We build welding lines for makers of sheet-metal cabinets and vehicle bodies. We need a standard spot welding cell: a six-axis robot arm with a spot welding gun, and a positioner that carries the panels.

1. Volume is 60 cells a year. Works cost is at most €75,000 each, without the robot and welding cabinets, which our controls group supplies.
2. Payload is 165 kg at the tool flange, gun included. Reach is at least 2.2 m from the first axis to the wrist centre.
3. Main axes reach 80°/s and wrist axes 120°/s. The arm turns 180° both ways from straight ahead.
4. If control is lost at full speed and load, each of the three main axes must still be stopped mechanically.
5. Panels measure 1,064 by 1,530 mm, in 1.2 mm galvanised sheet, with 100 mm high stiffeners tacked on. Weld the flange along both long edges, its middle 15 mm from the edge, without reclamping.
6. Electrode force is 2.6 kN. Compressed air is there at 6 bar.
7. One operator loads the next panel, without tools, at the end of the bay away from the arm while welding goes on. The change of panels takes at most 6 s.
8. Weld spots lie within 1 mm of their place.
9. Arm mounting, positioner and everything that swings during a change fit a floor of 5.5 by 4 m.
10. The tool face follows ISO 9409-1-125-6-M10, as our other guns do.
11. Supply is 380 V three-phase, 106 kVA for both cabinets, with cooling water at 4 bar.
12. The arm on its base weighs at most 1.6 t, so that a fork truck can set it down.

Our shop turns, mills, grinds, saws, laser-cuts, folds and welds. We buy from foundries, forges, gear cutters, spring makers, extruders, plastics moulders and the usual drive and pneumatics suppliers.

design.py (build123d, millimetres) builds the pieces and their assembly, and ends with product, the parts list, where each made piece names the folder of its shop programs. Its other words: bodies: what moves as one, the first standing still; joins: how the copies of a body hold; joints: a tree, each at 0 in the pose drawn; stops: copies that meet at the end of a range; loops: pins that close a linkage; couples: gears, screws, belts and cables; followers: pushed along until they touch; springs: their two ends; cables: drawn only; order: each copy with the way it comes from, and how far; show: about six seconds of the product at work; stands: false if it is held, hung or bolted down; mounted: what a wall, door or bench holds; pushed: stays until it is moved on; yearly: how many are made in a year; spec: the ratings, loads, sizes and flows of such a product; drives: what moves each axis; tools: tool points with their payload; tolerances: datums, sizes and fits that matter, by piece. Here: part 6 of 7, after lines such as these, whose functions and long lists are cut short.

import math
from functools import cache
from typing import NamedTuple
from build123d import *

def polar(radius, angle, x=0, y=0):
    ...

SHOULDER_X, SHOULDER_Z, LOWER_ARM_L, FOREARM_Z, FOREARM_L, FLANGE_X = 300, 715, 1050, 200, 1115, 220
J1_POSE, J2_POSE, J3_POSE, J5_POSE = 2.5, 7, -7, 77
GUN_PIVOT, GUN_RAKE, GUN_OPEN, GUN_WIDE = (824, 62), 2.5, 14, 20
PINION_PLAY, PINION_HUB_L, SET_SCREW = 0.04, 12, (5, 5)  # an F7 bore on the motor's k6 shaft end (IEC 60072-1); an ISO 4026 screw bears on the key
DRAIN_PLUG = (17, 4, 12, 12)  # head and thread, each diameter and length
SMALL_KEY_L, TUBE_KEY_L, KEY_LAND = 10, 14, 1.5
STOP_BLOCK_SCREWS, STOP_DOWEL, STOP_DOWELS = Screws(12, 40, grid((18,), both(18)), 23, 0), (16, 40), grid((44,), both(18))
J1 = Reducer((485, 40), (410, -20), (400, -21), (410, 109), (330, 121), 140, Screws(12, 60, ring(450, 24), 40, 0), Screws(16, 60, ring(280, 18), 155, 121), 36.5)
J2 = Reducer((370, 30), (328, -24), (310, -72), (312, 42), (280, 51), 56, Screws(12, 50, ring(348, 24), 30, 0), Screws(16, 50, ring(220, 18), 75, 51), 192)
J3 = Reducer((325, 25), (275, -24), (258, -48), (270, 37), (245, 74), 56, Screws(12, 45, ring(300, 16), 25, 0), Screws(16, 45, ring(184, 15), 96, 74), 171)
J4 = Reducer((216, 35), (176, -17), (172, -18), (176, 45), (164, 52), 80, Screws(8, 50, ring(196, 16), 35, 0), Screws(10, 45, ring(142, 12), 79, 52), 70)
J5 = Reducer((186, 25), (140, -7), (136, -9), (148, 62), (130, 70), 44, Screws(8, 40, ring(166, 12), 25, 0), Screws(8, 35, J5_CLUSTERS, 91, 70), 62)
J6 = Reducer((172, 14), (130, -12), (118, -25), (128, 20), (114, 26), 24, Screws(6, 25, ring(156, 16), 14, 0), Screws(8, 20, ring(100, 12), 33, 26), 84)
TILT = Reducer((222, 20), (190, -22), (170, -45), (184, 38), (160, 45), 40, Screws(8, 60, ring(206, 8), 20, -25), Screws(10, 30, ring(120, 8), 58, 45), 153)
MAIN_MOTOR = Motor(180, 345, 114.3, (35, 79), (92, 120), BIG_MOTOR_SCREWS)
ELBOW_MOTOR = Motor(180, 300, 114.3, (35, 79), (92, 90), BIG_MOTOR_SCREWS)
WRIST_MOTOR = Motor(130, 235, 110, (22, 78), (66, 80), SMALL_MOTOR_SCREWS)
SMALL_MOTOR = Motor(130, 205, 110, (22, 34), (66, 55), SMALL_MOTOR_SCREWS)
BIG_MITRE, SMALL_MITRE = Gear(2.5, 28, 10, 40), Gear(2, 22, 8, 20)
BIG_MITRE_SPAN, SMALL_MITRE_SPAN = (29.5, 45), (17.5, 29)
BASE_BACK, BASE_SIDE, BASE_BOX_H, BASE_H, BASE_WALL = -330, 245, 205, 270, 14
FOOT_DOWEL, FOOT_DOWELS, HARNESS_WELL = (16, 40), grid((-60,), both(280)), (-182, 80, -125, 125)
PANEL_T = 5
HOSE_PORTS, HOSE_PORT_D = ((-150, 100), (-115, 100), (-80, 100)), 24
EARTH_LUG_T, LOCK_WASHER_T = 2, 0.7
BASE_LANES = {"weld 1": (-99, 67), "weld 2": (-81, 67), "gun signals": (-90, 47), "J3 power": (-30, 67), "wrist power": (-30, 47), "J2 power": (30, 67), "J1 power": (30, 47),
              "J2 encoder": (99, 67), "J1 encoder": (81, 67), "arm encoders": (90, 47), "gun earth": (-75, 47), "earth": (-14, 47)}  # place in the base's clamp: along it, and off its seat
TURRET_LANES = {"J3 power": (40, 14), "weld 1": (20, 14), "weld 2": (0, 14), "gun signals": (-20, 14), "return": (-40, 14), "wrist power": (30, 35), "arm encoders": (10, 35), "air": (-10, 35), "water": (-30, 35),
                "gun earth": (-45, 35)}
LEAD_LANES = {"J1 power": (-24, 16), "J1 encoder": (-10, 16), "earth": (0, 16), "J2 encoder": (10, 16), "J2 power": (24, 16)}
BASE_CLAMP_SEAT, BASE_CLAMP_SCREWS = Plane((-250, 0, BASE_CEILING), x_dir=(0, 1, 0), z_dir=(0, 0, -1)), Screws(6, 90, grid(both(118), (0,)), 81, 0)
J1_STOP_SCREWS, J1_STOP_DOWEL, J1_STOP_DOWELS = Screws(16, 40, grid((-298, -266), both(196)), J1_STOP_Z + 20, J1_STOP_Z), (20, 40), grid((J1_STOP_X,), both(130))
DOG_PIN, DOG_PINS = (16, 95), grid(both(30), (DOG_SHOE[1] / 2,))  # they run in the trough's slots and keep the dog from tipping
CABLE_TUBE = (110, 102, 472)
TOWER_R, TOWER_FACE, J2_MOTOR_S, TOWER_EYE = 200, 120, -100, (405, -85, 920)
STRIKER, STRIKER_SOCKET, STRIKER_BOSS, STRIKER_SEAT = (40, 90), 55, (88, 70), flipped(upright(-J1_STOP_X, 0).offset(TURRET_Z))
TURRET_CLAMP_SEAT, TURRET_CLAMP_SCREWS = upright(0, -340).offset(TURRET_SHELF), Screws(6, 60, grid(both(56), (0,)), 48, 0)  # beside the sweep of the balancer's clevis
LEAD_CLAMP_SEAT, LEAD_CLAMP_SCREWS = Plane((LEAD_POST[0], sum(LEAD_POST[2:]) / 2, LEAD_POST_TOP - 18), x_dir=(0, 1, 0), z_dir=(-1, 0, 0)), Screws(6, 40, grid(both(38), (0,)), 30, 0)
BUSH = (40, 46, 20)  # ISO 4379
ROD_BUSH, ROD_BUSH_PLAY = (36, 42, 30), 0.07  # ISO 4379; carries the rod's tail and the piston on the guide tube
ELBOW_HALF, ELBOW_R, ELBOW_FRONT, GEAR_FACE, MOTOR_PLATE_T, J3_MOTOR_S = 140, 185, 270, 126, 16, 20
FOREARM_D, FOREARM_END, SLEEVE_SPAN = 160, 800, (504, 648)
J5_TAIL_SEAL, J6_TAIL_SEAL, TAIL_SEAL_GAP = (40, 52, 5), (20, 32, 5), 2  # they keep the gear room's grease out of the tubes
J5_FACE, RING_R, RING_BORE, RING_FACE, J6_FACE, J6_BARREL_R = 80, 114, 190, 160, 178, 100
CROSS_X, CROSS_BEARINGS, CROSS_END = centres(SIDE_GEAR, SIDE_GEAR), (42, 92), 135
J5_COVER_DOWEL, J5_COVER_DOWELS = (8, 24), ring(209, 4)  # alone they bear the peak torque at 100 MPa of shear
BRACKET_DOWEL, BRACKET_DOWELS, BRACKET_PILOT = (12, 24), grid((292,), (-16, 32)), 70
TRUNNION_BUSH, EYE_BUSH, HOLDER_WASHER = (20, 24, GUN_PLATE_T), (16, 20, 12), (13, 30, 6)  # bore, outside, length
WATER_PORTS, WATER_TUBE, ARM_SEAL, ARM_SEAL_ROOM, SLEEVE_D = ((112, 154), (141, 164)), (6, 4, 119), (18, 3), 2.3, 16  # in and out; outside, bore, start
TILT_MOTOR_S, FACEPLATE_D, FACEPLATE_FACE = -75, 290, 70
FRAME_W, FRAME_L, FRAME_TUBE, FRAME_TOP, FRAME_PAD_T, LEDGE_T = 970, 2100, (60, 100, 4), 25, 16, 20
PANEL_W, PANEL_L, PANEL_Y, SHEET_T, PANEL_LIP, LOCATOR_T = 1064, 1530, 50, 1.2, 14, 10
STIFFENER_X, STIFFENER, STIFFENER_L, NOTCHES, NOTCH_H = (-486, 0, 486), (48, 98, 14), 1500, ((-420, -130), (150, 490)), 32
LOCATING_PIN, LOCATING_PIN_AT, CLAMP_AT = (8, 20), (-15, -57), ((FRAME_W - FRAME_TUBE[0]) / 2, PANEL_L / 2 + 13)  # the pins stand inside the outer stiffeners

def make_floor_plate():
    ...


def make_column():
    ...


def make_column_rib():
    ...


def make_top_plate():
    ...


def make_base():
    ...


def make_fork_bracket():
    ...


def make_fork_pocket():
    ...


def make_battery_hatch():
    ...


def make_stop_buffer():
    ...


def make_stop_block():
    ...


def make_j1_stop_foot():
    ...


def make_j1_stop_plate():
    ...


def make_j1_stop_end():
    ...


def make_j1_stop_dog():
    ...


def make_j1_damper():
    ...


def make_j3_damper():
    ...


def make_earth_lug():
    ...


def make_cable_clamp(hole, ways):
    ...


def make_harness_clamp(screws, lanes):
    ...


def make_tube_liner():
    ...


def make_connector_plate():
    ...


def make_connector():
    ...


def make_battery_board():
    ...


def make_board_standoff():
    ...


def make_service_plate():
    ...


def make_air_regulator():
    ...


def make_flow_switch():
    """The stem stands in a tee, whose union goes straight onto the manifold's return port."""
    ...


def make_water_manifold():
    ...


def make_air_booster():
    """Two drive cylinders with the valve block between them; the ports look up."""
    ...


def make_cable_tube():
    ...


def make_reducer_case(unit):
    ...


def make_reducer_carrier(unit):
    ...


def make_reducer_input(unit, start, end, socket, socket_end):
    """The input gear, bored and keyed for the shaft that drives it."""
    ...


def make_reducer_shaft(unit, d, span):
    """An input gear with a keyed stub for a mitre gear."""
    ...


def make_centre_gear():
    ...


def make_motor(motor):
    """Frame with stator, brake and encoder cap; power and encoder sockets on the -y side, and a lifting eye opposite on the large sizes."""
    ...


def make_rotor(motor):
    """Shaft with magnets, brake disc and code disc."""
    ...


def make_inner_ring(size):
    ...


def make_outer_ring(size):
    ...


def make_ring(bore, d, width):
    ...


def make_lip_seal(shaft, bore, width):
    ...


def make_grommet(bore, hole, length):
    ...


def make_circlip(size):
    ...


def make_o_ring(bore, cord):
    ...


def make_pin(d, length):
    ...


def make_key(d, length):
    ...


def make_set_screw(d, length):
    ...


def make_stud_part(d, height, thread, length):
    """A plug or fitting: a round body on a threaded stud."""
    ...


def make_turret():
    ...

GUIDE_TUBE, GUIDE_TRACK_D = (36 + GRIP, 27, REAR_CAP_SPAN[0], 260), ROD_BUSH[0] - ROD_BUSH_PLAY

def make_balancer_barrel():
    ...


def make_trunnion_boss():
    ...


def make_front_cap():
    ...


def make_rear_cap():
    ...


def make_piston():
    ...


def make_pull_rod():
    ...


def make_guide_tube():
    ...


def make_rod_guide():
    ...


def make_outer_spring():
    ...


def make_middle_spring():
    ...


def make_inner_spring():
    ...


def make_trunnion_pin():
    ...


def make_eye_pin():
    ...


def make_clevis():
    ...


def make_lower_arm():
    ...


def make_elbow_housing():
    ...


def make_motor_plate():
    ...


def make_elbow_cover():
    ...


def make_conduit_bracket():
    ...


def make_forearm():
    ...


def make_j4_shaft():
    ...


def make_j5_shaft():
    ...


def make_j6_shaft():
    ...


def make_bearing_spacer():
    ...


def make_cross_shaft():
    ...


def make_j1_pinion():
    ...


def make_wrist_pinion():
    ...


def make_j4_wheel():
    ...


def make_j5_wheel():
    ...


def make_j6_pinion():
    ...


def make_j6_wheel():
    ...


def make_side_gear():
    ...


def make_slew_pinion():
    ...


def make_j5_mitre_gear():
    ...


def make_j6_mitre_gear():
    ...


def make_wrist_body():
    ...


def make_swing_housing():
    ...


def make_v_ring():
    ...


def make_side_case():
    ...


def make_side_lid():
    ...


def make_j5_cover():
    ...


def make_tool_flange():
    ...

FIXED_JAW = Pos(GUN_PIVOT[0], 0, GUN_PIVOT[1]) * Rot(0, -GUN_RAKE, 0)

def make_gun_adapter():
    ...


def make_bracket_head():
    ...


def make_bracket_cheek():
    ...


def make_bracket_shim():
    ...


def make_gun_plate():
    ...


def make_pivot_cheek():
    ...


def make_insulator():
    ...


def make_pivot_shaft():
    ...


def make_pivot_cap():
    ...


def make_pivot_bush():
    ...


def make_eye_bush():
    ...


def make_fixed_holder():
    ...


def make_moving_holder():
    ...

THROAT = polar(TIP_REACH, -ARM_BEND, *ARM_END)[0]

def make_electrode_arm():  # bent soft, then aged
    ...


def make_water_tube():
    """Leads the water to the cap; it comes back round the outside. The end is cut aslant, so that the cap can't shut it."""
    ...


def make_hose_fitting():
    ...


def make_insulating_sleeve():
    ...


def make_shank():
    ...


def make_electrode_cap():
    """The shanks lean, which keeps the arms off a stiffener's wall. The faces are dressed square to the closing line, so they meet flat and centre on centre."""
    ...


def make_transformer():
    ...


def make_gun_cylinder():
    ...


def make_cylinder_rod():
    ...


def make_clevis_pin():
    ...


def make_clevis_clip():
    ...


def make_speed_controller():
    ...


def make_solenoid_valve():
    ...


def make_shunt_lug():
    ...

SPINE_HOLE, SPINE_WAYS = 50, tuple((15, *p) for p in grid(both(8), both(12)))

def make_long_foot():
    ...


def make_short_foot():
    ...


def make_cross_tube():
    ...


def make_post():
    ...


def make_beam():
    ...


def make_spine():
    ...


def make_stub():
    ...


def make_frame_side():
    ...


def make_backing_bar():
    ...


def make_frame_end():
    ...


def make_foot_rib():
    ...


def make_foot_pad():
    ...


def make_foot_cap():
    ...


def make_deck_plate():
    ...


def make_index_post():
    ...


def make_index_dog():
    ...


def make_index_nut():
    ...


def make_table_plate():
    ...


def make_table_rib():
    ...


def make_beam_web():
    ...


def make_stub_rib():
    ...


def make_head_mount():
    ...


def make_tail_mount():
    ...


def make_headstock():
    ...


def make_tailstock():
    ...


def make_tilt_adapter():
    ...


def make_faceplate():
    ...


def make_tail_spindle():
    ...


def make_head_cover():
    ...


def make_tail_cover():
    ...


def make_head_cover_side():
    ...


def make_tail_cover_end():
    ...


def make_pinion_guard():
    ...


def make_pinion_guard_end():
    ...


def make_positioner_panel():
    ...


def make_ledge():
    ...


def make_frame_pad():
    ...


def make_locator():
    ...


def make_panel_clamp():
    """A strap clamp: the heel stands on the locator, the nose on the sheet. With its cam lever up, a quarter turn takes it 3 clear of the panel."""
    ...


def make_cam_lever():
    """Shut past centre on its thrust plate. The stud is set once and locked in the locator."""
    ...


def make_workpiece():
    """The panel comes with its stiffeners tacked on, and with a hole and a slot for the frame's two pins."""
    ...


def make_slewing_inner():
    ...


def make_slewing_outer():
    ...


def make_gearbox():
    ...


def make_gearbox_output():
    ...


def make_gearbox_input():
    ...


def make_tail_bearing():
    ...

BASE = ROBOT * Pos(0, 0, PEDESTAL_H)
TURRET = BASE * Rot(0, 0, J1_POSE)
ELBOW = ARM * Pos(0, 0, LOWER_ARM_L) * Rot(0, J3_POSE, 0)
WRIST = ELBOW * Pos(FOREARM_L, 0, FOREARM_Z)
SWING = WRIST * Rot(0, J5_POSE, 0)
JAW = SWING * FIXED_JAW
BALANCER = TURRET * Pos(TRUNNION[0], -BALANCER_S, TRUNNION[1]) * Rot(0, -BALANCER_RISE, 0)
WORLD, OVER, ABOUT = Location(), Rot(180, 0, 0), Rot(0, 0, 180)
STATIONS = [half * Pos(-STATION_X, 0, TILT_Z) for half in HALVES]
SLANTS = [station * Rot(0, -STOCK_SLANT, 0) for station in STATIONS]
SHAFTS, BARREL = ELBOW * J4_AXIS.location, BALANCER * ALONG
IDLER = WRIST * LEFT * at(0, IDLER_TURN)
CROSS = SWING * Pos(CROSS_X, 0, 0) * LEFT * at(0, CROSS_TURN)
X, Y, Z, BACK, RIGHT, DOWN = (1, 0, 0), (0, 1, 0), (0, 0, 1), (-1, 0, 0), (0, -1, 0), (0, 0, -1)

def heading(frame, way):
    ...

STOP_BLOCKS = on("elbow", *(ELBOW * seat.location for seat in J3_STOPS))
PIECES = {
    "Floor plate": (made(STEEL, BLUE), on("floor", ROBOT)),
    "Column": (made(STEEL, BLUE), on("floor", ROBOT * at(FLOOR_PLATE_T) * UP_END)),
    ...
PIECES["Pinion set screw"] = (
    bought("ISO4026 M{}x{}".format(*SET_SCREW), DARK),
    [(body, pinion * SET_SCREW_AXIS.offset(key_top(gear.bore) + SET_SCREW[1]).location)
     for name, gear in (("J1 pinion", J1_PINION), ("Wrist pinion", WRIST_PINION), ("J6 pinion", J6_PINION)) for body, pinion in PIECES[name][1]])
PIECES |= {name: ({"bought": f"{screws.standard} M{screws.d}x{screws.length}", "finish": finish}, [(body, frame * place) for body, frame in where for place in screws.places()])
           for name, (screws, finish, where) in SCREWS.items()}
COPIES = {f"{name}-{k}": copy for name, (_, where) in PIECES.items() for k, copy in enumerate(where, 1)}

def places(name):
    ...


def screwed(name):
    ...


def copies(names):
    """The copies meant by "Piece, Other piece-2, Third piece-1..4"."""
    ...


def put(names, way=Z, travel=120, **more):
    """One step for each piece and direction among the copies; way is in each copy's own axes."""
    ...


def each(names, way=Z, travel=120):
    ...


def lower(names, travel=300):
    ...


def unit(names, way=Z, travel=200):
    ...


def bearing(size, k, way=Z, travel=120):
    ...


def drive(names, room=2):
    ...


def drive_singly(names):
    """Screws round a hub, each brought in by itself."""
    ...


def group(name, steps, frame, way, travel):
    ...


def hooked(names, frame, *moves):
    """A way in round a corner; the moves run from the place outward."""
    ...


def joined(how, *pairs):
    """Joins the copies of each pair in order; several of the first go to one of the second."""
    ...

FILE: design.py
# Screws are class 12.9 at the reducers and the J5 cover and 8.8 elsewhere, set with thread lock, which also seals those that reach grease.
# The fixed faces of the grease rooms are closed with liquid gasket. Neither compound is drawn
JOINS = [
    *joined("weld", ("Column", "Floor plate"), ("Column rib", "Column"), ("Column rib", "Floor plate"), ("Column rib", "Top plate"), ("Top plate", "Column"), ("Fork pocket", "Fork bracket"),
            ("Trunnion boss, Front cap", "Balancer barrel"), ("Guide tube", "Rear cap"), ("Piston", "Pull rod"), ("Bracket cheek", "Bracket head"),
            ("Cross tube", "Long foot-1"), ("Cross tube", "Long foot-2"), ("Short foot", "Long foot"), ("Post", "Long foot"), ("Foot rib", "Post"), ("Post", "Deck plate"),
            *((f"{toe}-1..2, {toe}-5..6", "Long foot") for toe in ("Foot pad", "Foot cap")), *((f"{toe}-3..4, {toe}-7..8", "Short foot") for toe in ("Foot pad", "Foot cap")),
            ("J1 stop plate, J1 stop end", "J1 stop foot"), ("J1 stop end", "J1 stop plate-1"), ("J1 stop end", "J1 stop plate-2"),
            ("Index post", "Deck plate"), ("Index dog", "Spine"), ("Positioner panel", "Cross tube-1"), ("Pinion guard end", "Pinion guard"),
            ("Spine, Table rib", "Table plate"), ("Table rib, Beam, Beam web", "Spine"), ("Beam web", "Beam"), ("Stub-1, Stub-4, Stub-2..3", "Beam"), ("Stub rib", "Stub-1, Stub-3"),
            ("Head mount", "Stub-1, Stub-3"), ("Tail mount", "Stub-2, Stub-4"), ("Headstock", "Head mount"), ("Tailstock", "Tail mount"), ("Head cover side", "Head cover"), ("Tail cover end", "Tail cover"),
            ("Ledge", "Faceplate"), ("Frame pad", "Frame end"), ("Frame side", "Frame end-1, Frame end-3"), ("Frame side", "Frame end-2, Frame end-4"),
            ("Locator-1, Locator-4, Locator-2..3, Locator-6..7, Locator-5, Locator-8", "Frame side")),  # MAG fillet welds
    # Nothing is pressed onto a motor: its pinion slides on by hand, the key carries the torque, and a set screw on the key holds it.
    # The other keyed gears are ground to their measured shafts, and shrunk on at 150 C with retaining compound, so that no force goes through a bearing; the caps wedge on their tapers; the V-ring is stretched
    *joined("press", ("Cable tube seal, J1 striker pin", "Turret"), ("Rod bush", "Pull rod"), ("Vent plug", "Guide tube"), ("Tube liner", "Cable tube"), ("Hose grommet", "Base"), ("Spine cable clamp", "Spine"),
            ("Side case seal", "Wrist body"), ("Water tube", "Fixed holder, Moving holder"), ("Balancer bush-1..2", "Trunnion boss"), ("Balancer bush-3..4", "Lower arm"),
            ("Motor plate dowel, Shaft seal-1, Bearing 6012 outer ring", "Elbow housing"), ("Shaft seal-2", "Forearm"),
            ("J4 wheel, J5 tail seal, Bearing 6012 inner ring", "J4 shaft"), ("J5 wheel, J6 tail seal, Bearing 6808 inner ring, Bearing 6008 inner ring, Bearing 6908 inner ring, Bearing 6804 outer ring", "J5 shaft"),
            ("J6 wheel, J6 mitre gear-1, Bearing 6804 inner ring-2", "J6 shaft"), ("Bearing 6912 inner ring", "Wrist body"),
            ("Foot dowel", "Top plate"), ("Bracket dowel", "Gun plate"), ("Cylinder bush", "Gun plate"), ("Eye bush", "Moving holder"), ("Locating pin", "Locator-1, Locator-3, Locator-5, Locator-7"),
            ("J5 cover dowel", "Swing housing"), ("J1 stop dowel", "Base"), ("Dog pin", "J1 stop dog"), ("Stop dowel", "Elbow housing"), ("Bearing 6004 inner ring", "Cross shaft"), ("Side gear", "Cross shaft"),
            ("J6 mitre gear-2..3", "Cross shaft"), ("J6 mitre gear-4", "J6 input gear"), ("J5 mitre gear-2", "J5 input gear"), ("Tool dowel", "Tool flange"),
            ("Pivot bush", "Moving holder"), ("Shank", "Electrode arm"), ("Electrode cap", "Shank"), ("Slew pinion", "Gearbox output"), ("Tail bearing inner ring", "Tail spindle")),
    *joined("snap", ("Neck circlip, Idler circlip", "Wrist body"), ("Clevis circlip", "Clevis pin")),  # closed with pliers
    *joined("clamp", ("Electrode arm", "Fixed holder, Moving holder")),
    *joined("glue", ("Forearm wrap", "Forearm"), ("J5 mitre gear-1", "J5 shaft")),  # the tape's own adhesive; retaining compound, and the gear is keyed and thrusts on its spacer
]


def nth(k, names):
    """Station k's half of the copies of each piece."""
    halves = [(name, len(PIECES[name][1]) // 2) for name in names.split(", ")]
    return ", ".join(f"{name}-{(k - 1) * n + 1}..{k * n}" for name, n in halves)


def station_steps(k):
    tail, head, station = 2 * k - 1, 2 * k, STATIONS[k - 1]
    return [
        *put(nth(k, "Tilt adapter"), DOWN), *put(f"Grease plug-{2 * k + 15}..{2 * k + 16}", Z, 14),
        *unit(nth(k, "Tilt reducer case, Tilt reducer carrier, Tilt input gear")), *drive_singly(nth(k, "Tilt case screw")),
        *unit(f"Small motor-{k + 1}, Small rotor-{k + 1}", DOWN), *drive(nth(k, "Tilt motor screw") + f", Draw screw-{k + 2}"),
        *unit(nth(k, "Tail bearing housing, Tail bearing inner ring")), *drive(nth(k, "Tail bearing screw")), *put(nth(k, "Tail spindle"), Z, 200),
        *(step for n, way in ((tail, RIGHT), (head, Y)) for step in group(f"faceplate {n}", put(f"Faceplate-{n}") + put(f"Ledge-{n}", RIGHT), station, way, 100)), *drive_singly(nth(k, "Faceplate screw")),
        *group(f"frame {k}", lower(f"Frame end-{tail}, " + nth(k, "Frame side") + f", Frame end-{head}") + put(nth(k, "Frame pad"), DOWN) + put(nth(k, "Locator")), WORLD, Z, 400), *drive(nth(k, "Ledge screw")),
        *group(f"head cover {k}", put(nth(k, "Head cover, Head cover side"), Y, 400), SLANTS[k - 1], Z, 400), *drive(nth(k, "Upper cover screw, Lower cover screw")),
        *group(f"tail cover {k}", put(nth(k, "Tail cover")) + put(nth(k, "Tail cover end"), DOWN), SLANTS[k - 1], Z, 300), *drive(nth(k, "Tail cover screw")),
        *put(nth(k, "Backing bar")), *drive(nth(k, "Backing screw")), *put(nth(k, "Locating pin, Workpiece, Panel clamp, Cam lever"), Z, 200),
    ]


def cross_shaft_steps(k, frame):
    return group(f"cross shaft {k}", put(f"Cross shaft-{k}") + bearing("6004", 2 * k - 1, DOWN) + bearing("6004", 2 * k) + put(f"J6 mitre spacer-{k}", DOWN) + put(f"Small key-{2 * k + 1}..{2 * k + 2}", Z, 20), frame, Z, 150)


def stop_steps():
    return [*put("Stop dowel", Z, 30), *(step for k, (_, block) in enumerate(STOP_BLOCKS, 1) for step in group(f"stop {k}", put(f"Stop block-{k}, J3 damper-{k}") + drive(f"Damper screw-{k}"), block, Z, 60)),
            *drive("Stop block screw")]


ORDER = [
    # positioner
    *lower("Long foot-1, Cross tube, Long foot-2, Short foot, Post, Foot rib, Positioner panel, Deck plate, Index post", 500), *put("Foot cap"), *put("Foot pad", X, 150),
    *put("Connector-5..7, Earth lug-2, Earth washer-2", Z, 30), *drive("Connector screw-17..28, Earth screw-2"), *put("Index nut", Z, 20), *drive("Index bolt"),
    {"group": "exchange drive", "steps": unit("Exchange gearbox, Gearbox output, Gearbox input") + put("Slew pinion")}, {"put": ["@exchange drive"], "path": [[0, 0, -100], [-500, 0, 0]]}, *drive_singly("Gearbox screw"),
    *unit("Wrist motor-3, Wrist rotor-3", DOWN, 300), *drive_singly("Exchange motor screw"),
    *unit("Slewing bearing inner ring, Slewing bearing gear ring"), *drive("Slewing inner screw"),
    *group("pinion guard", put("Pinion guard") + put("Pinion guard end", DOWN), WORLD, Z, 150), *drive("Pinion guard screw"),
    *group("H beam", lower("Table plate, Spine, Table rib, Beam, Beam web-1, Beam web-3, Stub") + put("Beam web-2, Beam web-4", DOWN) + put("Stub rib") + put("Index dog", BACK) + put("Head mount, Tail mount") + put("Headstock, Tailstock", Y)
           + put("Spine cable clamp-1", DOWN) + put("Spine cable clamp-2"), WORLD, Z, 300),
    *drive("Slewing outer screw, Web screw"), *station_steps(1), *station_steps(2),
    # pedestal, base and turret
    *group("pedestal", lower("Floor plate, Column, Column rib, Top plate", 500), WORLD, Z, 300), *put("Foot dowel", Z, 30), *put("Air booster"), *drive("Booster screw"),
    *group("base and turret", [
        *put("Turret"), *put("Cable tube seal", DOWN), *put("J1 striker pin"), *unit("J1 reducer case, J1 reducer carrier, J1 centre gear"), *drive("J1 case screw"),
        *group("base", [
            *put("Base"), *put("J1 stop dowel, Drain plug-1", Z, 30),
            *group("J1 stop", lower("J1 stop foot, J1 stop plate, J1 stop end") + put("J1 damper", Z, 20) + lower("J1 stop dog") + put("Dog pin", DOWN), WORLD, Z, 200), *drive_singly("J1 stop screw")], WORLD, DOWN, 200),
        *drive("J1 carrier screw"),
        *put("Cable tube", DOWN, 500), *drive("Cable tube screw"), *put("Tube liner", Z, 30), *put("Harness clamp", Z, 200), *drive("Base clamp screw"),
        *put("Hose grommet, Earth lug-1, Earth lug-3, Earth washer-1, Earth washer-3", Z, 30), *drive("Earth screw-1, Earth screw-3")], WORLD, Z, 200),
    *drive_singly("Foot screw"), *put("Service plate"), *drive("Service plate screw"), *put("Air regulator, Water manifold", Z, 10), *drive("Service screw-1..2, Service screw-5..6"),
    *(step for k in range(1, 5) for step in group(f"fork pocket {k}", lower(f"Fork bracket-{k}, Fork pocket-{k}"), WORLD, Y if k % 2 == 0 else RIGHT, 200)), *drive_singly("Fork screw"),
    *put("Flow switch", Z, 10), *drive("Service screw-3..4"),
    *group("connector panel", put("Connector plate, Connector-1..4") + drive("Connector screw-1..16"), BASE, BACK, 150), *drive("Connector plate screw"),
    *group("battery hatch", put("Battery hatch, Board standoff, Battery board") + drive("Board screw"), BASE, Y, 150), *drive("Hatch screw"),
    *put("Stop buffer, Grease plug-1..7, Turret harness clamp, Motor lead clamp", Z, 14), *drive("Buffer screw, Turret clamp screw, Lead clamp screw"),
    *group("J1 motor", unit("Main motor-1, Main rotor-1") + put("J1 pinion") + put("Pinion set screw-1", Z, 10), TURRET, Z, 500), *drive("Large motor screw-1..4"),
    # shoulder and balancer
    *unit("J2 reducer case, J2 reducer carrier, J2 input gear", Z, 400), *drive("J2 case screw"), *unit("Main motor-2, Main rotor-2", DOWN), *drive("Large motor screw-5..8, Draw screw-1"),
    *put("Lower arm", RIGHT, 300), *drive("J2 carrier screw"), *put("Balancer bush-3..4", Z, 40),
    *group("balancer", [
        *put("Balancer barrel, Front cap, Trunnion boss, Balancer bush-1..2, Rod guide"), *drive("Rod guide screw"), *put("Outer spring, Middle spring, Inner spring", DOWN, 600),
        *group("piston and rod", put("Pull rod") + put("Piston, Rod bush", DOWN), BARREL, DOWN, 700),
        *group("rear cap", put("Rear cap, Guide tube, Vent plug"), BARREL, DOWN, 500), *drive("Rear cap screw"), *put("Clevis", X)], BALANCER, BACK, 700),
    *put("Trunnion pin, Eye pin", Z, 100), *drive("Trunnion screw, Eye pin screw"),
    *group("upper arm", [
        *put("Elbow housing"), *stop_steps(), *put("Grease plug-8..11, Drain plug-2, Earth lug-4, Earth washer-4", Z, 14), *drive("Earth screw-4"),
        *unit("J3 reducer case, J3 reducer carrier, J3 input gear"), *drive("J3 case screw"), *put("Shaft seal-1"),
        *group("J4 shaft", put("J4 shaft") + bearing("6012", 1, DOWN), SHAFTS, Z, 150), *hooked("Tube key-1", SHAFTS, (10, 0, 0), (0, 0, -150)), *put("J4 wheel", DOWN, 400),
        *put("Forearm", Z, 600), *drive_singly("Forearm screw"), {"put": ["Forearm wrap-1"], "in_place": "wound"}, *put("Shaft seal-2"), *put("Tube key-2, Grease plug-15..16", Z, 20),
        *unit("J4 reducer case, J4 reducer carrier, J4 input gear"), *drive("J4 case screw"),
        *group("wrist", [
            *put("Wrist body"),
            *group("J5 shaft", [
                *put("J5 shaft", Z, 500), *bearing("6008", 1, Z, 300), *put("Bearing spacer", Z, 300), *bearing("6908", 1),
                *group("J6 shaft", put("J6 shaft") + bearing("6804", 2), SHAFTS, Z, 1000), *bearing("6804", 1, DOWN), *put("J6 tail seal"),
                *put("J5 mitre spacer, J6 mitre shim", DOWN), *put("Tube key-4, Small key-2", Z, 20)], SHAFTS, DOWN, 300), *put("Neck circlip", Z, 800),
            *hooked("J5 mitre gear-1", WRIST, (30, 0, 0), (0, -150, 0)), *hooked("J6 mitre gear-1", WRIST, (20, 0, 0), (0, -150, 0)),
            *hooked("J6 mitre gear-2", WRIST, (8, 0, 0), (0, -150, 0)), *cross_shaft_steps(1, IDLER), *put("Idler circlip, Side case seal"), *bearing("6912", 1),  # an anvil through the open J5 side backs this gear
            *group("swing housing", [
                *put("Swing housing"), *put("Grease plug-21..22", Z, 14), *hooked("J6 mitre gear-3", SWING, (150, 0, 0)), *cross_shaft_steps(2, CROSS),
                *group("J6 reducer", unit("J6 reducer case, J6 reducer carrier, J6 input gear") + put("J6 mitre gear-4", DOWN), SWING, X, 120), *drive("J6 case screw"),
                *put("Tool flange"), *drive("J6 carrier screw"), *put("Tool dowel")], SWING, X, 300),
            *group("J5 reducer", unit("J5 reducer case, J5 reducer carrier, J5 input gear") + put("J5 mitre gear-2", DOWN), WRIST, RIGHT, 200), *drive("J5 case screw"),
            *put("J5 cover, J5 cover dowel"), *drive("J5 carrier screw, J5 cover screw"), *put("Side case", Y), *drive("Side case screw"), *each("Side gear"), *put("Side lid", DOWN), *drive("Side lid screw"), *put("Grease plug-12..14", Z, 14)], ELBOW, X, 800),
        *drive_singly("J4 carrier screw"), *bearing("6808", 1, DOWN), *put("J5 tail seal"), *put("Tube key-3, Small key-1", Z, 20), *put("J5 wheel, J6 wheel, Motor plate dowel, Motor plate", DOWN, 400), *drive("Motor plate screw"),
        *group("J6 motor", unit("Small motor-1, Small rotor-1") + put("J6 pinion") + put("Pinion set screw-4", Z, 10), ELBOW, BACK, 400), *drive("Wrist motor screw-9..12"),
        *(step for k in (1, 2) for step in group(f"wrist motor {k}", unit(f"Wrist motor-{k}, Wrist rotor-{k}") + put(f"Wrist pinion-{k}") + put(f"Pinion set screw-{k + 1}", Z, 10), ELBOW, BACK, 400)),
        *drive_singly("Wrist motor screw-1..8"), *unit("Elbow motor, Elbow rotor", DOWN, 300), *drive("Large motor screw-9..12, Draw screw-2"),
        *put("Elbow cover, Conduit bracket"), *drive("Elbow cover screw, Conduit bracket screw"), *put("Hose fitting-1, Signal socket, Spare socket")], ELBOW, Y, 200),
    *drive("J3 carrier screw"),
    # gun
    *put("Gun adapter"), *group("gun bracket", put("Bracket head") + put("Bracket cheek", X), SWING, X, 100), *drive("Tool screw"),
    *group("gun", [
        *put("Fixed holder"), *put("Insulator-2, Pivot cheek-2, Gun plate-2", DOWN), *put("Cylinder bush-2"), *put("Insulating sleeve-5..8, Holder washer-5..8", DOWN), *drive("Left holder bolt"),
        *group("cylinder", unit("Gun cylinder, Cylinder rod") + put("Speed controller"), SWING, RIGHT, 150), *group("moving holder", put("Moving holder, Pivot bush, Eye bush"), JAW, X, 400),
        *put("Shunt lug", Z, 30), *drive("Shunt screw"), *put("Hose fitting-2..5, Test stud"),
        *put("Transformer", RIGHT), *drive("Left transformer screw"),
        *put("Insulator-1, Pivot cheek-1, Gun plate-1"), *put("Cylinder bush-1"), *put("Insulating sleeve-1..4, Holder washer-1..4", DOWN), *drive("Right holder bolt, Right transformer screw"),
        *put("Pivot shaft", Z, 200), *put("Pivot cap, Clevis pin"), *put("Clevis circlip", DOWN), *drive("Pivot screw"), *put("Solenoid valve"), *drive("Valve screw"),
        *put("Earth lug-5..7, Earth washer-5..7", Z, 14), *drive("Earth screw-5..7"),
        *put("Arm seal"), *put("Electrode arm", X), *drive("Fixed clamp screw, Moving clamp screw"), {"put": copies("Water tube"), "in_place": "threaded"}, *put("Shank, Electrode cap", Z, 25)], SWING, X, 50),
    *put("Bracket shim", Y, 200), *put("Bracket dowel", Z, 40), *drive("Right bracket screw, Left bracket screw"),
]

if __name__ == "__main__":
    assembly = Compound(children=[
        *[place * make_floor_plate() for place in places("Floor plate")],  # Floor plate
        *[place * make_column() for place in places("Column")],  # Column
        *[place * make_column_rib() for place in places("Column rib")],  # Column rib
        *[place * make_top_plate() for place in places("Top plate")],  # Top plate
        *[place * make_base() for place in places("Base")],  # Base
        *[place * make_fork_bracket() for place in places("Fork bracket")],  # Fork bracket
        *[place * make_fork_pocket() for place in places("Fork pocket")],  # Fork pocket
        *[place * make_connector_plate() for place in places("Connector plate")],  # Connector plate
        *[place * make_connector() for place in places("Connector")],  # Connector
        *[place * make_pin(*FOOT_DOWEL) for place in places("Foot dowel")],  # Foot dowel
        *[place * make_battery_hatch() for place in places("Battery hatch")],  # Battery hatch
        *[place * make_battery_board() for place in places("Battery board")],  # Battery board
        *[place * make_board_standoff() for place in places("Board standoff")],  # Board standoff
        *[place * make_service_plate() for place in places("Service plate")],  # Service plate
        *[place * make_air_regulator() for place in places("Air regulator")],  # Air regulator
        *[place * make_air_booster() for place in places("Air booster")],  # Air booster
        *[place * make_flow_switch() for place in places("Flow switch")],  # Flow switch
        *[place * make_water_manifold() for place in places("Water manifold")],  # Water manifold
        *[place * make_cable_tube() for place in places("Cable tube")],  # Cable tube
        *[place * make_harness_clamp(BASE_CLAMP_SCREWS, BASE_LANES) for place in places("Harness clamp")],  # Harness clamp
        *[place * make_harness_clamp(TURRET_CLAMP_SCREWS, TURRET_LANES) for place in places("Turret harness clamp")],  # Turret harness clamp
        *[place * make_harness_clamp(LEAD_CLAMP_SCREWS, LEAD_LANES) for place in places("Motor lead clamp")],  # Motor lead clamp
        *[place * make_tube_liner() for place in places("Tube liner")],  # Tube liner
        *[place * make_j1_stop_foot() for place in places("J1 stop foot")],  # J1 stop foot

        *[place * make_j1_stop_plate() for place in places("J1 stop plate")],  # J1 stop plate
        *[place * make_j1_stop_dog() for place in places("J1 stop dog")],  # J1 stop dog
        *[place * make_j1_stop_end() for place in places("J1 stop end")],  # J1 stop end
        *[place * make_pin(*J1_STOP_DOWEL) for place in places("J1 stop dowel")],  # J1 stop dowel
        *[place * make_j1_damper() for place in places("J1 damper")],  # J1 damper
        *[place * make_pin(*DOG_PIN) for place in places("Dog pin")],  # Dog pin
        *[place * make_pin(*STRIKER) for place in places("J1 striker pin")],  # J1 striker pin
        *[place * make_pin(*STOP_DOWEL) for place in places("Stop dowel")],  # Stop dowel
        *[place * make_j3_damper() for place in places("J3 damper")],  # J3 damper
        *[place * make_stop_block() for place in places("Stop block")],  # Stop block
        *[place * make_grommet(16, HOSE_PORT_D, BASE_WALL + 2) for place in places("Hose grommet")],  # Hose grommet
        *[place * make_earth_lug() for place in places("Earth lug")],  # Earth lug
        *[place * make_ring(6.4, 11, LOCK_WASHER_T) for place in places("Earth washer")],  # Earth washer
        *[place * make_reducer_case(J1) for place in places("J1 reducer case")],  # J1 reducer case
        *[place * make_reducer_carrier(J1) for place in places("J1 reducer carrier")],  # J1 reducer carrier
        *[place * make_centre_gear() for place in places("J1 centre gear")],  # J1 centre gear
        *[place * make_turret() for place in places("Turret")],  # Turret
        *[place * make_ring(CABLE_TUBE[0] - 0.4, 130.2, 12) for place in places("Cable tube seal")],  # Cable tube seal
        *[place * make_motor(MAIN_MOTOR) for place in places("Main motor")],  # Main motor
        *[place * make_rotor(MAIN_MOTOR) for place in places("Main rotor")],  # Main rotor
        *[place * make_j1_pinion() for place in places("J1 pinion")],  # J1 pinion
        *[place * make_reducer_case(J2) for place in places("J2 reducer case")],  # J2 reducer case
        *[place * make_reducer_carrier(J2) for place in places("J2 reducer carrier")],  # J2 reducer carrier
        *[place * make_reducer_input(J2, -205, 40, MAIN_MOTOR.shaft[0], J2_MOTOR_S - TOWER_FACE + MAIN_MOTOR.shaft[1]) for place in places("J2 input gear")],  # J2 input gear
        *[place * make_stop_buffer() for place in places("Stop buffer")],  # Stop buffer
        *[place * make_stud_part(10, 6, 6, 8) for place in places("Grease plug")],  # Grease plug
        *[place * make_stud_part(*DRAIN_PLUG) for place in places("Drain plug")],  # Drain plug
        *[place * make_lower_arm() for place in places("Lower arm")],  # Lower arm
        *[place * make_balancer_barrel() for place in places("Balancer barrel")],  # Balancer barrel
        *[place * make_trunnion_boss() for place in places("Trunnion boss")],  # Trunnion boss
        *[place * make_front_cap() for place in places("Front cap")],  # Front cap
        *[place * make_rear_cap() for place in places("Rear cap")],  # Rear cap
        *[place * make_guide_tube() for place in places("Guide tube")],  # Guide tube
        *[place * make_grommet(4, GUIDE_TUBE[1], 12) for place in places("Vent plug")],  # Vent plug
        *[place * make_rod_guide() for place in places("Rod guide")],  # Rod guide
        *[place * make_outer_spring() for place in places("Outer spring")],  # Outer spring
        *[place * make_middle_spring() for place in places("Middle spring")],  # Middle spring
        *[place * make_inner_spring() for place in places("Inner spring")],  # Inner spring
        *[place * make_pull_rod() for place in places("Pull rod")],  # Pull rod
        *[place * make_piston() for place in places("Piston")],  # Piston
        *[place * make_ring(*ROD_BUSH) for place in places("Rod bush")],  # Rod bush
        *[place * make_clevis() for place in places("Clevis")],  # Clevis
        *[place * make_eye_pin() for place in places("Eye pin")],  # Eye pin
        *[place * make_trunnion_pin() for place in places("Trunnion pin")],  # Trunnion pin
        *[place * make_ring(*BUSH) for place in places("Balancer bush")],  # Balancer bush
        *[place * make_elbow_housing() for place in places("Elbow housing")],  # Elbow housing
        *[place * make_reducer_case(J3) for place in places("J3 reducer case")],  # J3 reducer case
        *[place * make_reducer_carrier(J3) for place in places("J3 reducer carrier")],  # J3 reducer carrier
        *[place * make_reducer_input(J3, -105, 36, ELBOW_MOTOR.shaft[0], J3_MOTOR_S - ELBOW_HALF + ELBOW_MOTOR.shaft[1]) for place in places("J3 input gear")],  # J3 input gear
        *[place * make_motor(ELBOW_MOTOR) for place in places("Elbow motor")],  # Elbow motor
        *[place * make_rotor(ELBOW_MOTOR) for place in places("Elbow rotor")],  # Elbow rotor
        *[place * make_elbow_cover() for place in places("Elbow cover")],  # Elbow cover
        *[place * make_hose_fitting() for place in places("Hose fitting")],  # Hose fitting
        *[place * make_stud_part(28, 62, 12, PANEL_T) for place in places("Signal socket")],  # Signal socket
        *[place * make_stud_part(32, 26, 12, PANEL_T) for place in places("Spare socket")],  # Spare socket
        *[place * make_conduit_bracket() for place in places("Conduit bracket")],  # Conduit bracket
        *[place * make_motor_plate() for place in places("Motor plate")],  # Motor plate
        *[place * make_pin(8, 24) for place in places("Motor plate dowel")],  # Motor plate dowel
        *[place * make_motor(WRIST_MOTOR) for place in places("Wrist motor")],  # Wrist motor
        *[place * make_rotor(WRIST_MOTOR) for place in places("Wrist rotor")],  # Wrist rotor
        *[place * make_motor(SMALL_MOTOR) for place in places("Small motor")],  # Small motor
        *[place * make_rotor(SMALL_MOTOR) for place in places("Small rotor")],  # Small rotor
        *[place * make_wrist_pinion() for place in places("Wrist pinion")],  # Wrist pinion
        *[place * make_j6_pinion() for place in places("J6 pinion")],  # J6 pinion
        *[place * make_set_screw(*SET_SCREW) for place in places("Pinion set screw")],  # Pinion set screw
        *[place * make_j4_wheel() for place in places("J4 wheel")],  # J4 wheel
        *[place * make_j5_wheel() for place in places("J5 wheel")],  # J5 wheel
        *[place * make_j6_wheel() for place in places("J6 wheel")],  # J6 wheel
        *[place * make_j4_shaft() for place in places("J4 shaft")],  # J4 shaft
        *[place * make_j5_shaft() for place in places("J5 shaft")],  # J5 shaft
        *[place * make_j6_shaft() for place in places("J6 shaft")],  # J6 shaft
        *[place * make_key(40, TUBE_KEY_L) for place in places("Tube key")],  # Tube key
        *[place * make_key(20, SMALL_KEY_L) for place in places("Small key")],  # Small key
        *[place * make_ring(59.7, 80.2, 8) for place in places("Shaft seal")],  # Shaft seal
        *[place * make_inner_ring("6012") for place in places("Bearing 6012 inner ring")],  # Bearing 6012 inner ring
        *[place * make_outer_ring("6012") for place in places("Bearing 6012 outer ring")],  # Bearing 6012 outer ring
        *[place * make_inner_ring("6808") for place in places("Bearing 6808 inner ring")],  # Bearing 6808 inner ring
        *[place * make_outer_ring("6808") for place in places("Bearing 6808 outer ring")],  # Bearing 6808 outer ring
        *[place * make_inner_ring("6804") for place in places("Bearing 6804 inner ring")],  # Bearing 6804 inner ring
        *[place * make_outer_ring("6804") for place in places("Bearing 6804 outer ring")],  # Bearing 6804 outer ring
        *[place * make_inner_ring("6008") for place in places("Bearing 6008 inner ring")],  # Bearing 6008 inner ring
        *[place * make_outer_ring("6008") for place in places("Bearing 6008 outer ring")],  # Bearing 6008 outer ring
        *[place * make_inner_ring("6908") for place in places("Bearing 6908 inner ring")],  # Bearing 6908 inner ring
        *[place * make_outer_ring("6908") for place in places("Bearing 6908 outer ring")],  # Bearing 6908 outer ring
        *[place * make_inner_ring("6004") for place in places("Bearing 6004 inner ring")],  # Bearing 6004 inner ring
        *[place * make_outer_ring("6004") for place in places("Bearing 6004 outer ring")],  # Bearing 6004 outer ring
        *[place * make_inner_ring("6912") for place in places("Bearing 6912 inner ring")],  # Bearing 6912 inner ring
        *[place * make_outer_ring("6912") for place in places("Bearing 6912 outer ring")],  # Bearing 6912 outer ring
        *[place * make_forearm() for place in places("Forearm")],  # Forearm
        *[place * make_ring(FOREARM_D, FOREARM_D + 4, SLEEVE_SPAN[1] - SLEEVE_SPAN[0]) for place in places("Forearm wrap")],  # Forearm wrap
        *[place * make_reducer_case(J4) for place in places("J4 reducer case")],  # J4 reducer case
        *[place * make_reducer_carrier(J4) for place in places("J4 reducer carrier")],  # J4 reducer carrier
        *[place * make_reducer_input(J4, -18, 40, 60, 40) for place in places("J4 input gear")],  # J4 input gear
        *[place * make_wrist_body() for place in places("Wrist body")],  # Wrist body
        *[place * make_j5_mitre_gear() for place in places("J5 mitre gear")],  # J5 mitre gear
        *[place * make_j6_mitre_gear() for place in places("J6 mitre gear")],  # J6 mitre gear
        *[place * make_lip_seal(*J5_TAIL_SEAL) for place in places("J5 tail seal")],  # J5 tail seal
        *[place * make_lip_seal(*J6_TAIL_SEAL) for place in places("J6 tail seal")],  # J6 tail seal
        *[place * make_bearing_spacer() for place in places("Bearing spacer")],  # Bearing spacer
        *[place * make_ring(40.1, 46, 15) for place in places("J5 mitre spacer")],  # J5 mitre spacer
        *[place * make_ring(20.1, 26, 13) for place in places("J6 mitre spacer")],  # J6 mitre spacer
        *[place * make_ring(20.1, 23, 0.5) for place in places("J6 mitre shim")],  # J6 mitre shim
        *[place * make_circlip("6008") for place in places("Neck circlip")],  # Neck circlip
        *[place * make_circlip("6004") for place in places("Idler circlip")],  # Idler circlip
        *[place * make_v_ring() for place in places("Side case seal")],  # Side case seal
        *[place * make_reducer_case(J5) for place in places("J5 reducer case")],  # J5 reducer case
        *[place * make_reducer_carrier(J5) for place in places("J5 reducer carrier")],  # J5 reducer carrier
        *[place * make_reducer_shaft(J5, BIG_MITRE.bore, tuple(s - J5_FACE for s in BIG_MITRE_SPAN)) for place in places("J5 input gear")],  # J5 input gear
        *[place * make_swing_housing() for place in places("Swing housing")],  # Swing housing
        *[place * make_j5_cover() for place in places("J5 cover")],  # J5 cover
        *[place * make_pin(*J5_COVER_DOWEL) for place in places("J5 cover dowel")],  # J5 cover dowel
        *[place * make_cross_shaft() for place in places("Cross shaft")],  # Cross shaft
        *[place * make_side_gear() for place in places("Side gear")],  # Side gear
        *[place * make_side_case() for place in places("Side case")],  # Side case
        *[place * make_side_lid() for place in places("Side lid")],  # Side lid
        *[place * make_reducer_case(J6) for place in places("J6 reducer case")],  # J6 reducer case
        *[place * make_reducer_carrier(J6) for place in places("J6 reducer carrier")],  # J6 reducer carrier
        *[place * make_reducer_shaft(J6, SMALL_MITRE.bore, tuple(s + CROSS_X - J6_FACE for s in SMALL_MITRE_SPAN)) for place in places("J6 input gear")],  # J6 input gear
        *[place * make_tool_flange() for place in places("Tool flange")],  # Tool flange
        *[place * make_pin(10, 45) for place in places("Tool dowel")],  # Tool dowel
        *[place * make_gun_adapter() for place in places("Gun adapter")],  # Gun adapter
        *[place * make_bracket_head() for place in places("Bracket head")],  # Bracket head
        *[place * make_bracket_cheek() for place in places("Bracket cheek")],  # Bracket cheek
        *[place * make_bracket_shim() for place in places("Bracket shim")],  # Bracket shim
        *[place * make_pin(*BRACKET_DOWEL) for place in places("Bracket dowel")],  # Bracket dowel
        *[place * make_gun_plate() for place in places("Gun plate")],  # Gun plate
        *[place * make_transformer() for place in places("Transformer")],  # Transformer
        *[place * make_solenoid_valve() for place in places("Solenoid valve")],  # Solenoid valve
        *[place * make_gun_cylinder() for place in places("Gun cylinder")],  # Gun cylinder
        *[place * make_cylinder_rod() for place in places("Cylinder rod")],  # Cylinder rod
        *[place * make_clevis_pin() for place in places("Clevis pin")],  # Clevis pin
        *[place * make_clevis_clip() for place in places("Clevis circlip")],  # Clevis circlip
        *[place * make_speed_controller() for place in places("Speed controller")],  # Speed controller
        *[place * make_ring(*TRUNNION_BUSH) for place in places("Cylinder bush")],  # Cylinder bush
        *[place * make_eye_bush() for place in places("Eye bush")],  # Eye bush
        *[place * make_pivot_cheek() for place in places("Pivot cheek")],  # Pivot cheek
        *[place * make_insulator() for place in places("Insulator")],  # Insulator
        *[place * make_insulating_sleeve() for place in places("Insulating sleeve")],  # Insulating sleeve
        *[place * make_ring(*HOLDER_WASHER) for place in places("Holder washer")],  # Holder washer
        *[place * make_stud_part(26, 38, 8, 9) for place in places("Test stud")],  # Test stud
        *[place * make_fixed_holder() for place in places("Fixed holder")],  # Fixed holder
        *[place * make_moving_holder() for place in places("Moving holder")],  # Moving holder
        *[place * make_pivot_bush() for place in places("Pivot bush")],  # Pivot bush
        *[place * make_pivot_shaft() for place in places("Pivot shaft")],  # Pivot shaft
        *[place * make_pivot_cap() for place in places("Pivot cap")],  # Pivot cap
        *[place * make_electrode_arm() for place in places("Electrode arm")],  # Electrode arm
        *[place * make_o_ring(*ARM_SEAL) for place in places("Arm seal")],  # Arm seal
        *[place * make_water_tube() for place in places("Water tube")],  # Water tube
        *[place * make_shank() for place in places("Shank")],  # Shank
        *[place * make_electrode_cap() for place in places("Electrode cap")],  # Electrode cap
        *[place * make_shunt_lug() for place in places("Shunt lug")],  # Shunt lug
        *[place * make_long_foot() for place in places("Long foot")],  # Long foot
        *[place * make_cross_tube() for place in places("Cross tube")],  # Cross tube
        *[place * make_short_foot() for place in places("Short foot")],  # Short foot
        *[place * make_post() for place in places("Post")],  # Post
        *[place * make_foot_rib() for place in places("Foot rib")],  # Foot rib
        *[place * make_deck_plate() for place in places("Deck plate")],  # Deck plate
        *[place * make_foot_pad() for place in places("Foot pad")],  # Foot pad
        *[place * make_foot_cap() for place in places("Foot cap")],  # Foot cap
        *[place * make_index_post() for place in places("Index post")],  # Index post
        *[place * make_index_nut() for place in places("Index nut")],  # Index nut
        *[place * make_index_dog() for place in places("Index dog")],  # Index dog
        *[place * make_slewing_inner() for place in places("Slewing bearing inner ring")],  # Slewing bearing inner ring
        *[place * make_slewing_outer() for place in places("Slewing bearing gear ring")],  # Slewing bearing gear ring
        *[place * make_gearbox() for place in places("Exchange gearbox")],  # Exchange gearbox
        *[place * make_gearbox_output() for place in places("Gearbox output")],  # Gearbox output
        *[place * make_gearbox_input() for place in places("Gearbox input")],  # Gearbox input
        *[place * make_slew_pinion() for place in places("Slew pinion")],  # Slew pinion
        *[place * make_pinion_guard() for place in places("Pinion guard")],  # Pinion guard
        *[place * make_pinion_guard_end() for place in places("Pinion guard end")],  # Pinion guard end
        *[place * make_positioner_panel() for place in places("Positioner panel")],  # Positioner panel
        *[place * make_table_plate() for place in places("Table plate")],  # Table plate
        *[place * make_spine() for place in places("Spine")],  # Spine
        *[place * make_cable_clamp(SPINE_HOLE, SPINE_WAYS) for place in places("Spine cable clamp")],  # Spine cable clamp
        *[place * make_table_rib() for place in places("Table rib")],  # Table rib
        *[place * make_beam() for place in places("Beam")],  # Beam
        *[place * make_beam_web() for place in places("Beam web")],  # Beam web
        *[place * make_stub() for place in places("Stub")],  # Stub
        *[place * make_stub_rib() for place in places("Stub rib")],  # Stub rib
        *[place * make_head_mount() for place in places("Head mount")],  # Head mount
        *[place * make_tail_mount() for place in places("Tail mount")],  # Tail mount
        *[place * make_headstock() for place in places("Headstock")],  # Headstock
        *[place * make_tailstock() for place in places("Tailstock")],  # Tailstock
        *[place * make_tilt_adapter() for place in places("Tilt adapter")],  # Tilt adapter
        *[place * make_reducer_case(TILT) for place in places("Tilt reducer case")],  # Tilt reducer case
        *[place * make_reducer_carrier(TILT) for place in places("Tilt reducer carrier")],  # Tilt reducer carrier
        *[place * make_reducer_input(TILT, TILT_MOTOR_S + 8, 30, SMALL_MOTOR.shaft[0], TILT_MOTOR_S + SMALL_MOTOR.shaft[1]) for place in places("Tilt input gear")],  # Tilt input gear
        *[place * make_tail_bearing() for place in places("Tail bearing housing")],  # Tail bearing housing
        *[place * make_ring(50, 63, 51.6) for place in places("Tail bearing inner ring")],  # Tail bearing inner ring
        *[place * make_tail_spindle() for place in places("Tail spindle")],  # Tail spindle
        *[place * make_head_cover() for place in places("Head cover")],  # Head cover
        *[place * make_head_cover_side() for place in places("Head cover side")],  # Head cover side
        *[place * make_tail_cover() for place in places("Tail cover")],  # Tail cover
        *[place * make_tail_cover_end() for place in places("Tail cover end")],  # Tail cover end
        *[place * make_faceplate() for place in places("Faceplate")],  # Faceplate
        *[place * make_ledge() for place in places("Ledge")],  # Ledge
        *[place * make_frame_pad() for place in places("Frame pad")],  # Frame pad
        *[place * make_frame_end() for place in places("Frame end")],  # Frame end
        *[place * make_frame_side() for place in places("Frame side")],  # Frame side
        *[place * make_locator() for place in places("Locator")],  # Locator
        *[place * make_backing_bar() for place in places("Backing bar")],  # Backing bar
        *[place * make_pin(*LOCATING_PIN) for place in places("Locating pin")],  # Locating pin
        *[place * make_panel_clamp() for place in places("Panel clamp")],  # Panel clamp
        *[place * make_cam_lever() for place in places("Cam lever")],  # Cam lever
        *[place * make_workpiece() for place in places("Workpiece")],  # Workpiece
        *screwed("Foot screw"),  # Foot screw
        *screwed("Fork screw"),  # Fork screw
        *screwed("Booster screw"),  # Booster screw
        *screwed("Connector plate screw"),  # Connector plate screw
        *screwed("Connector screw"),  # Connector screw
        *screwed("Board screw"),  # Board screw
        *screwed("Service plate screw"),  # Service plate screw
        *screwed("Service screw"),  # Service screw
        *screwed("Cable tube screw"),  # Cable tube screw
        *screwed("Hatch screw"),  # Hatch screw
        *screwed("Base clamp screw"),  # Base clamp screw
        *screwed("Turret clamp screw"),  # Turret clamp screw
        *screwed("Lead clamp screw"),  # Lead clamp screw
        *screwed("J1 stop screw"),  # J1 stop screw
        *screwed("Damper screw"),  # Damper screw
        *screwed("Stop block screw"),  # Stop block screw
        *screwed("Buffer screw"),  # Buffer screw
        *screwed("J1 case screw"),  # J1 case screw
        *screwed("J1 carrier screw"),  # J1 carrier screw
        *screwed("J2 case screw"),  # J2 case screw
        *screwed("J2 carrier screw"),  # J2 carrier screw
        *screwed("J3 case screw"),  # J3 case screw
        *screwed("J3 carrier screw"),  # J3 carrier screw
        *screwed("J4 case screw"),  # J4 case screw
        *screwed("J4 carrier screw"),  # J4 carrier screw
        *screwed("J5 case screw"),  # J5 case screw
        *screwed("J5 carrier screw"),  # J5 carrier screw
        *screwed("J6 case screw"),  # J6 case screw
        *screwed("J6 carrier screw"),  # J6 carrier screw
        *screwed("Large motor screw"),  # Large motor screw
        *screwed("Draw screw"),  # Draw screw
        *screwed("Wrist motor screw"),  # Wrist motor screw
        *screwed("Trunnion screw"),  # Trunnion screw
        *screwed("Eye pin screw"),  # Eye pin screw
        *screwed("Rear cap screw"),  # Rear cap screw
        *screwed("Rod guide screw"),  # Rod guide screw
        *screwed("Motor plate screw"),  # Motor plate screw
        *screwed("Elbow cover screw"),  # Elbow cover screw
        *screwed("Conduit bracket screw"),  # Conduit bracket screw
        *screwed("Forearm screw"),  # Forearm screw
        *screwed("J5 cover screw"),  # J5 cover screw
        *screwed("Side case screw"),  # Side case screw
        *screwed("Side lid screw"),  # Side lid screw
        *screwed("Tool screw"),  # Tool screw
        *screwed("Right bracket screw"),  # Right bracket screw
        *screwed("Left bracket screw"),  # Left bracket screw
        *screwed("Right transformer screw"),  # Right transformer screw
        *screwed("Left transformer screw"),  # Left transformer screw
        *screwed("Right holder bolt"),  # Right holder bolt
        *screwed("Left holder bolt"),  # Left holder bolt
        *screwed("Valve screw"),  # Valve screw
        *screwed("Pivot screw"),  # Pivot screw
        *screwed("Fixed clamp screw"),  # Fixed clamp screw
        *screwed("Moving clamp screw"),  # Moving clamp screw
        *screwed("Shunt screw"),  # Shunt screw
        *screwed("Slewing inner screw"),  # Slewing inner screw
        *screwed("Slewing outer screw"),  # Slewing outer screw
        *screwed("Earth screw"),  # Earth screw
        *screwed("Pinion guard screw"),  # Pinion guard screw
        *screwed("Gearbox screw"),  # Gearbox screw
        *screwed("Index bolt"),  # Index bolt
        *screwed("Web screw"),  # Web screw
        *screwed("Exchange motor screw"),  # Exchange motor screw
        *screwed("Tilt case screw"),  # Tilt case screw
        *screwed("Tilt motor screw"),  # Tilt motor screw
        *screwed("Faceplate screw"),  # Faceplate screw
        *screwed("Tail bearing screw"),  # Tail bearing screw
        *screwed("Upper cover screw"),  # Upper cover screw
        *screwed("Lower cover screw"),  # Lower cover screw
        *screwed("Tail cover screw"),  # Tail cover screw
        *screwed("Ledge screw"),  # Ledge screw
        *screwed("Backing screw"),  # Backing screw
    ])

WELD_TILT, SPOT_X, SPOTS_Y = 65, STIFFENER_X[-1] + (STIFFENER[0] + STIFFENER[2]) / 2, (40, 130)  # in the middle of the flange, beside the full wall and in a notch
PARKED, TURNED = {"J1": -55, "J2": -15, "J3": -30, "J4": 80, "J5": -45, "J6": -90}, {"exchange": 180, "tilt 1": 30, "tilt 2": WELD_TILT}


def gun_at(y, under, back=0):
    """The arm's angles that bring the fixed cap under a spot on the tilted panel's upper flange."""
    jaw = STATIONS[0] * Rot(0, WELD_TILT, 0) * Pos(-SPOT_X - THROAT - back, y, FRAME_TOP + LOCATOR_T - under)
    hand = BASE.inverse() * jaw * FIXED_JAW.inverse()
    centre, forearm = hand.position, math.hypot(FOREARM_L, FOREARM_Z)
    out, up = math.hypot(centre.X, centre.Y) - SHOULDER_X, centre.Z - SHOULDER_Z
    angle, span = lambda v, u: math.degrees(math.atan2(v, u)), math.hypot(out, up)
    j1, j2 = angle(centre.Y, centre.X), angle(out, up) - math.degrees(math.acos((LOWER_ARM_L ** 2 + span ** 2 - forearm ** 2) / (2 * LOWER_ARM_L * span)))
    elbow = polar(LOWER_ARM_L, 90 - j2)
    pitch = angle(elbow[1] - up, out - elbow[0]) + angle(FOREARM_Z, FOREARM_L)
    u, v, w = (heading((Rot(0, 0, j1) * Rot(0, pitch, 0)).inverse() * hand, axis) for axis in (X, Y, Z))
    angles = (j1 - J1_POSE, j2 - J2_POSE, pitch - j2 - J3_POSE, angle(u[1], -u[2]), math.degrees(math.acos(u[0])) - J5_POSE, angle(v[0], w[0]))
    return {f"J{k}": round(value, 3) for k, value in enumerate(angles, 1)}


def weld(y):
    """In under the lip, up to the sheet, squeeze both sheets, open, and down again."""
    moves = ((22, 0, 0.4), (0.15, 0, 0.2), (0.15, GUN_OPEN - 0.3, 0.6), (0.15, 0, 0.6), (22, 0, 0.2))
    return [{"move": {**gun_at(y, under), **TURNED, "gun": gun}, "seconds": seconds} for under, gun, seconds in moves]


product = {
    "name": "Spot welding cell: six-axis industrial robot arm with scissor gun and two-station positioner",
    "yearly": 60,
    "pieces": {name: spec if "bought" in spec else {"folder": name.lower().replace(" ", "_"), **spec} for name, (spec, _) in PIECES.items()},
    "bodies": {body: [name for name, copy in COPIES.items() if copy[0] == body] for body, _ in COPIES.values()},
    "joins": JOINS,
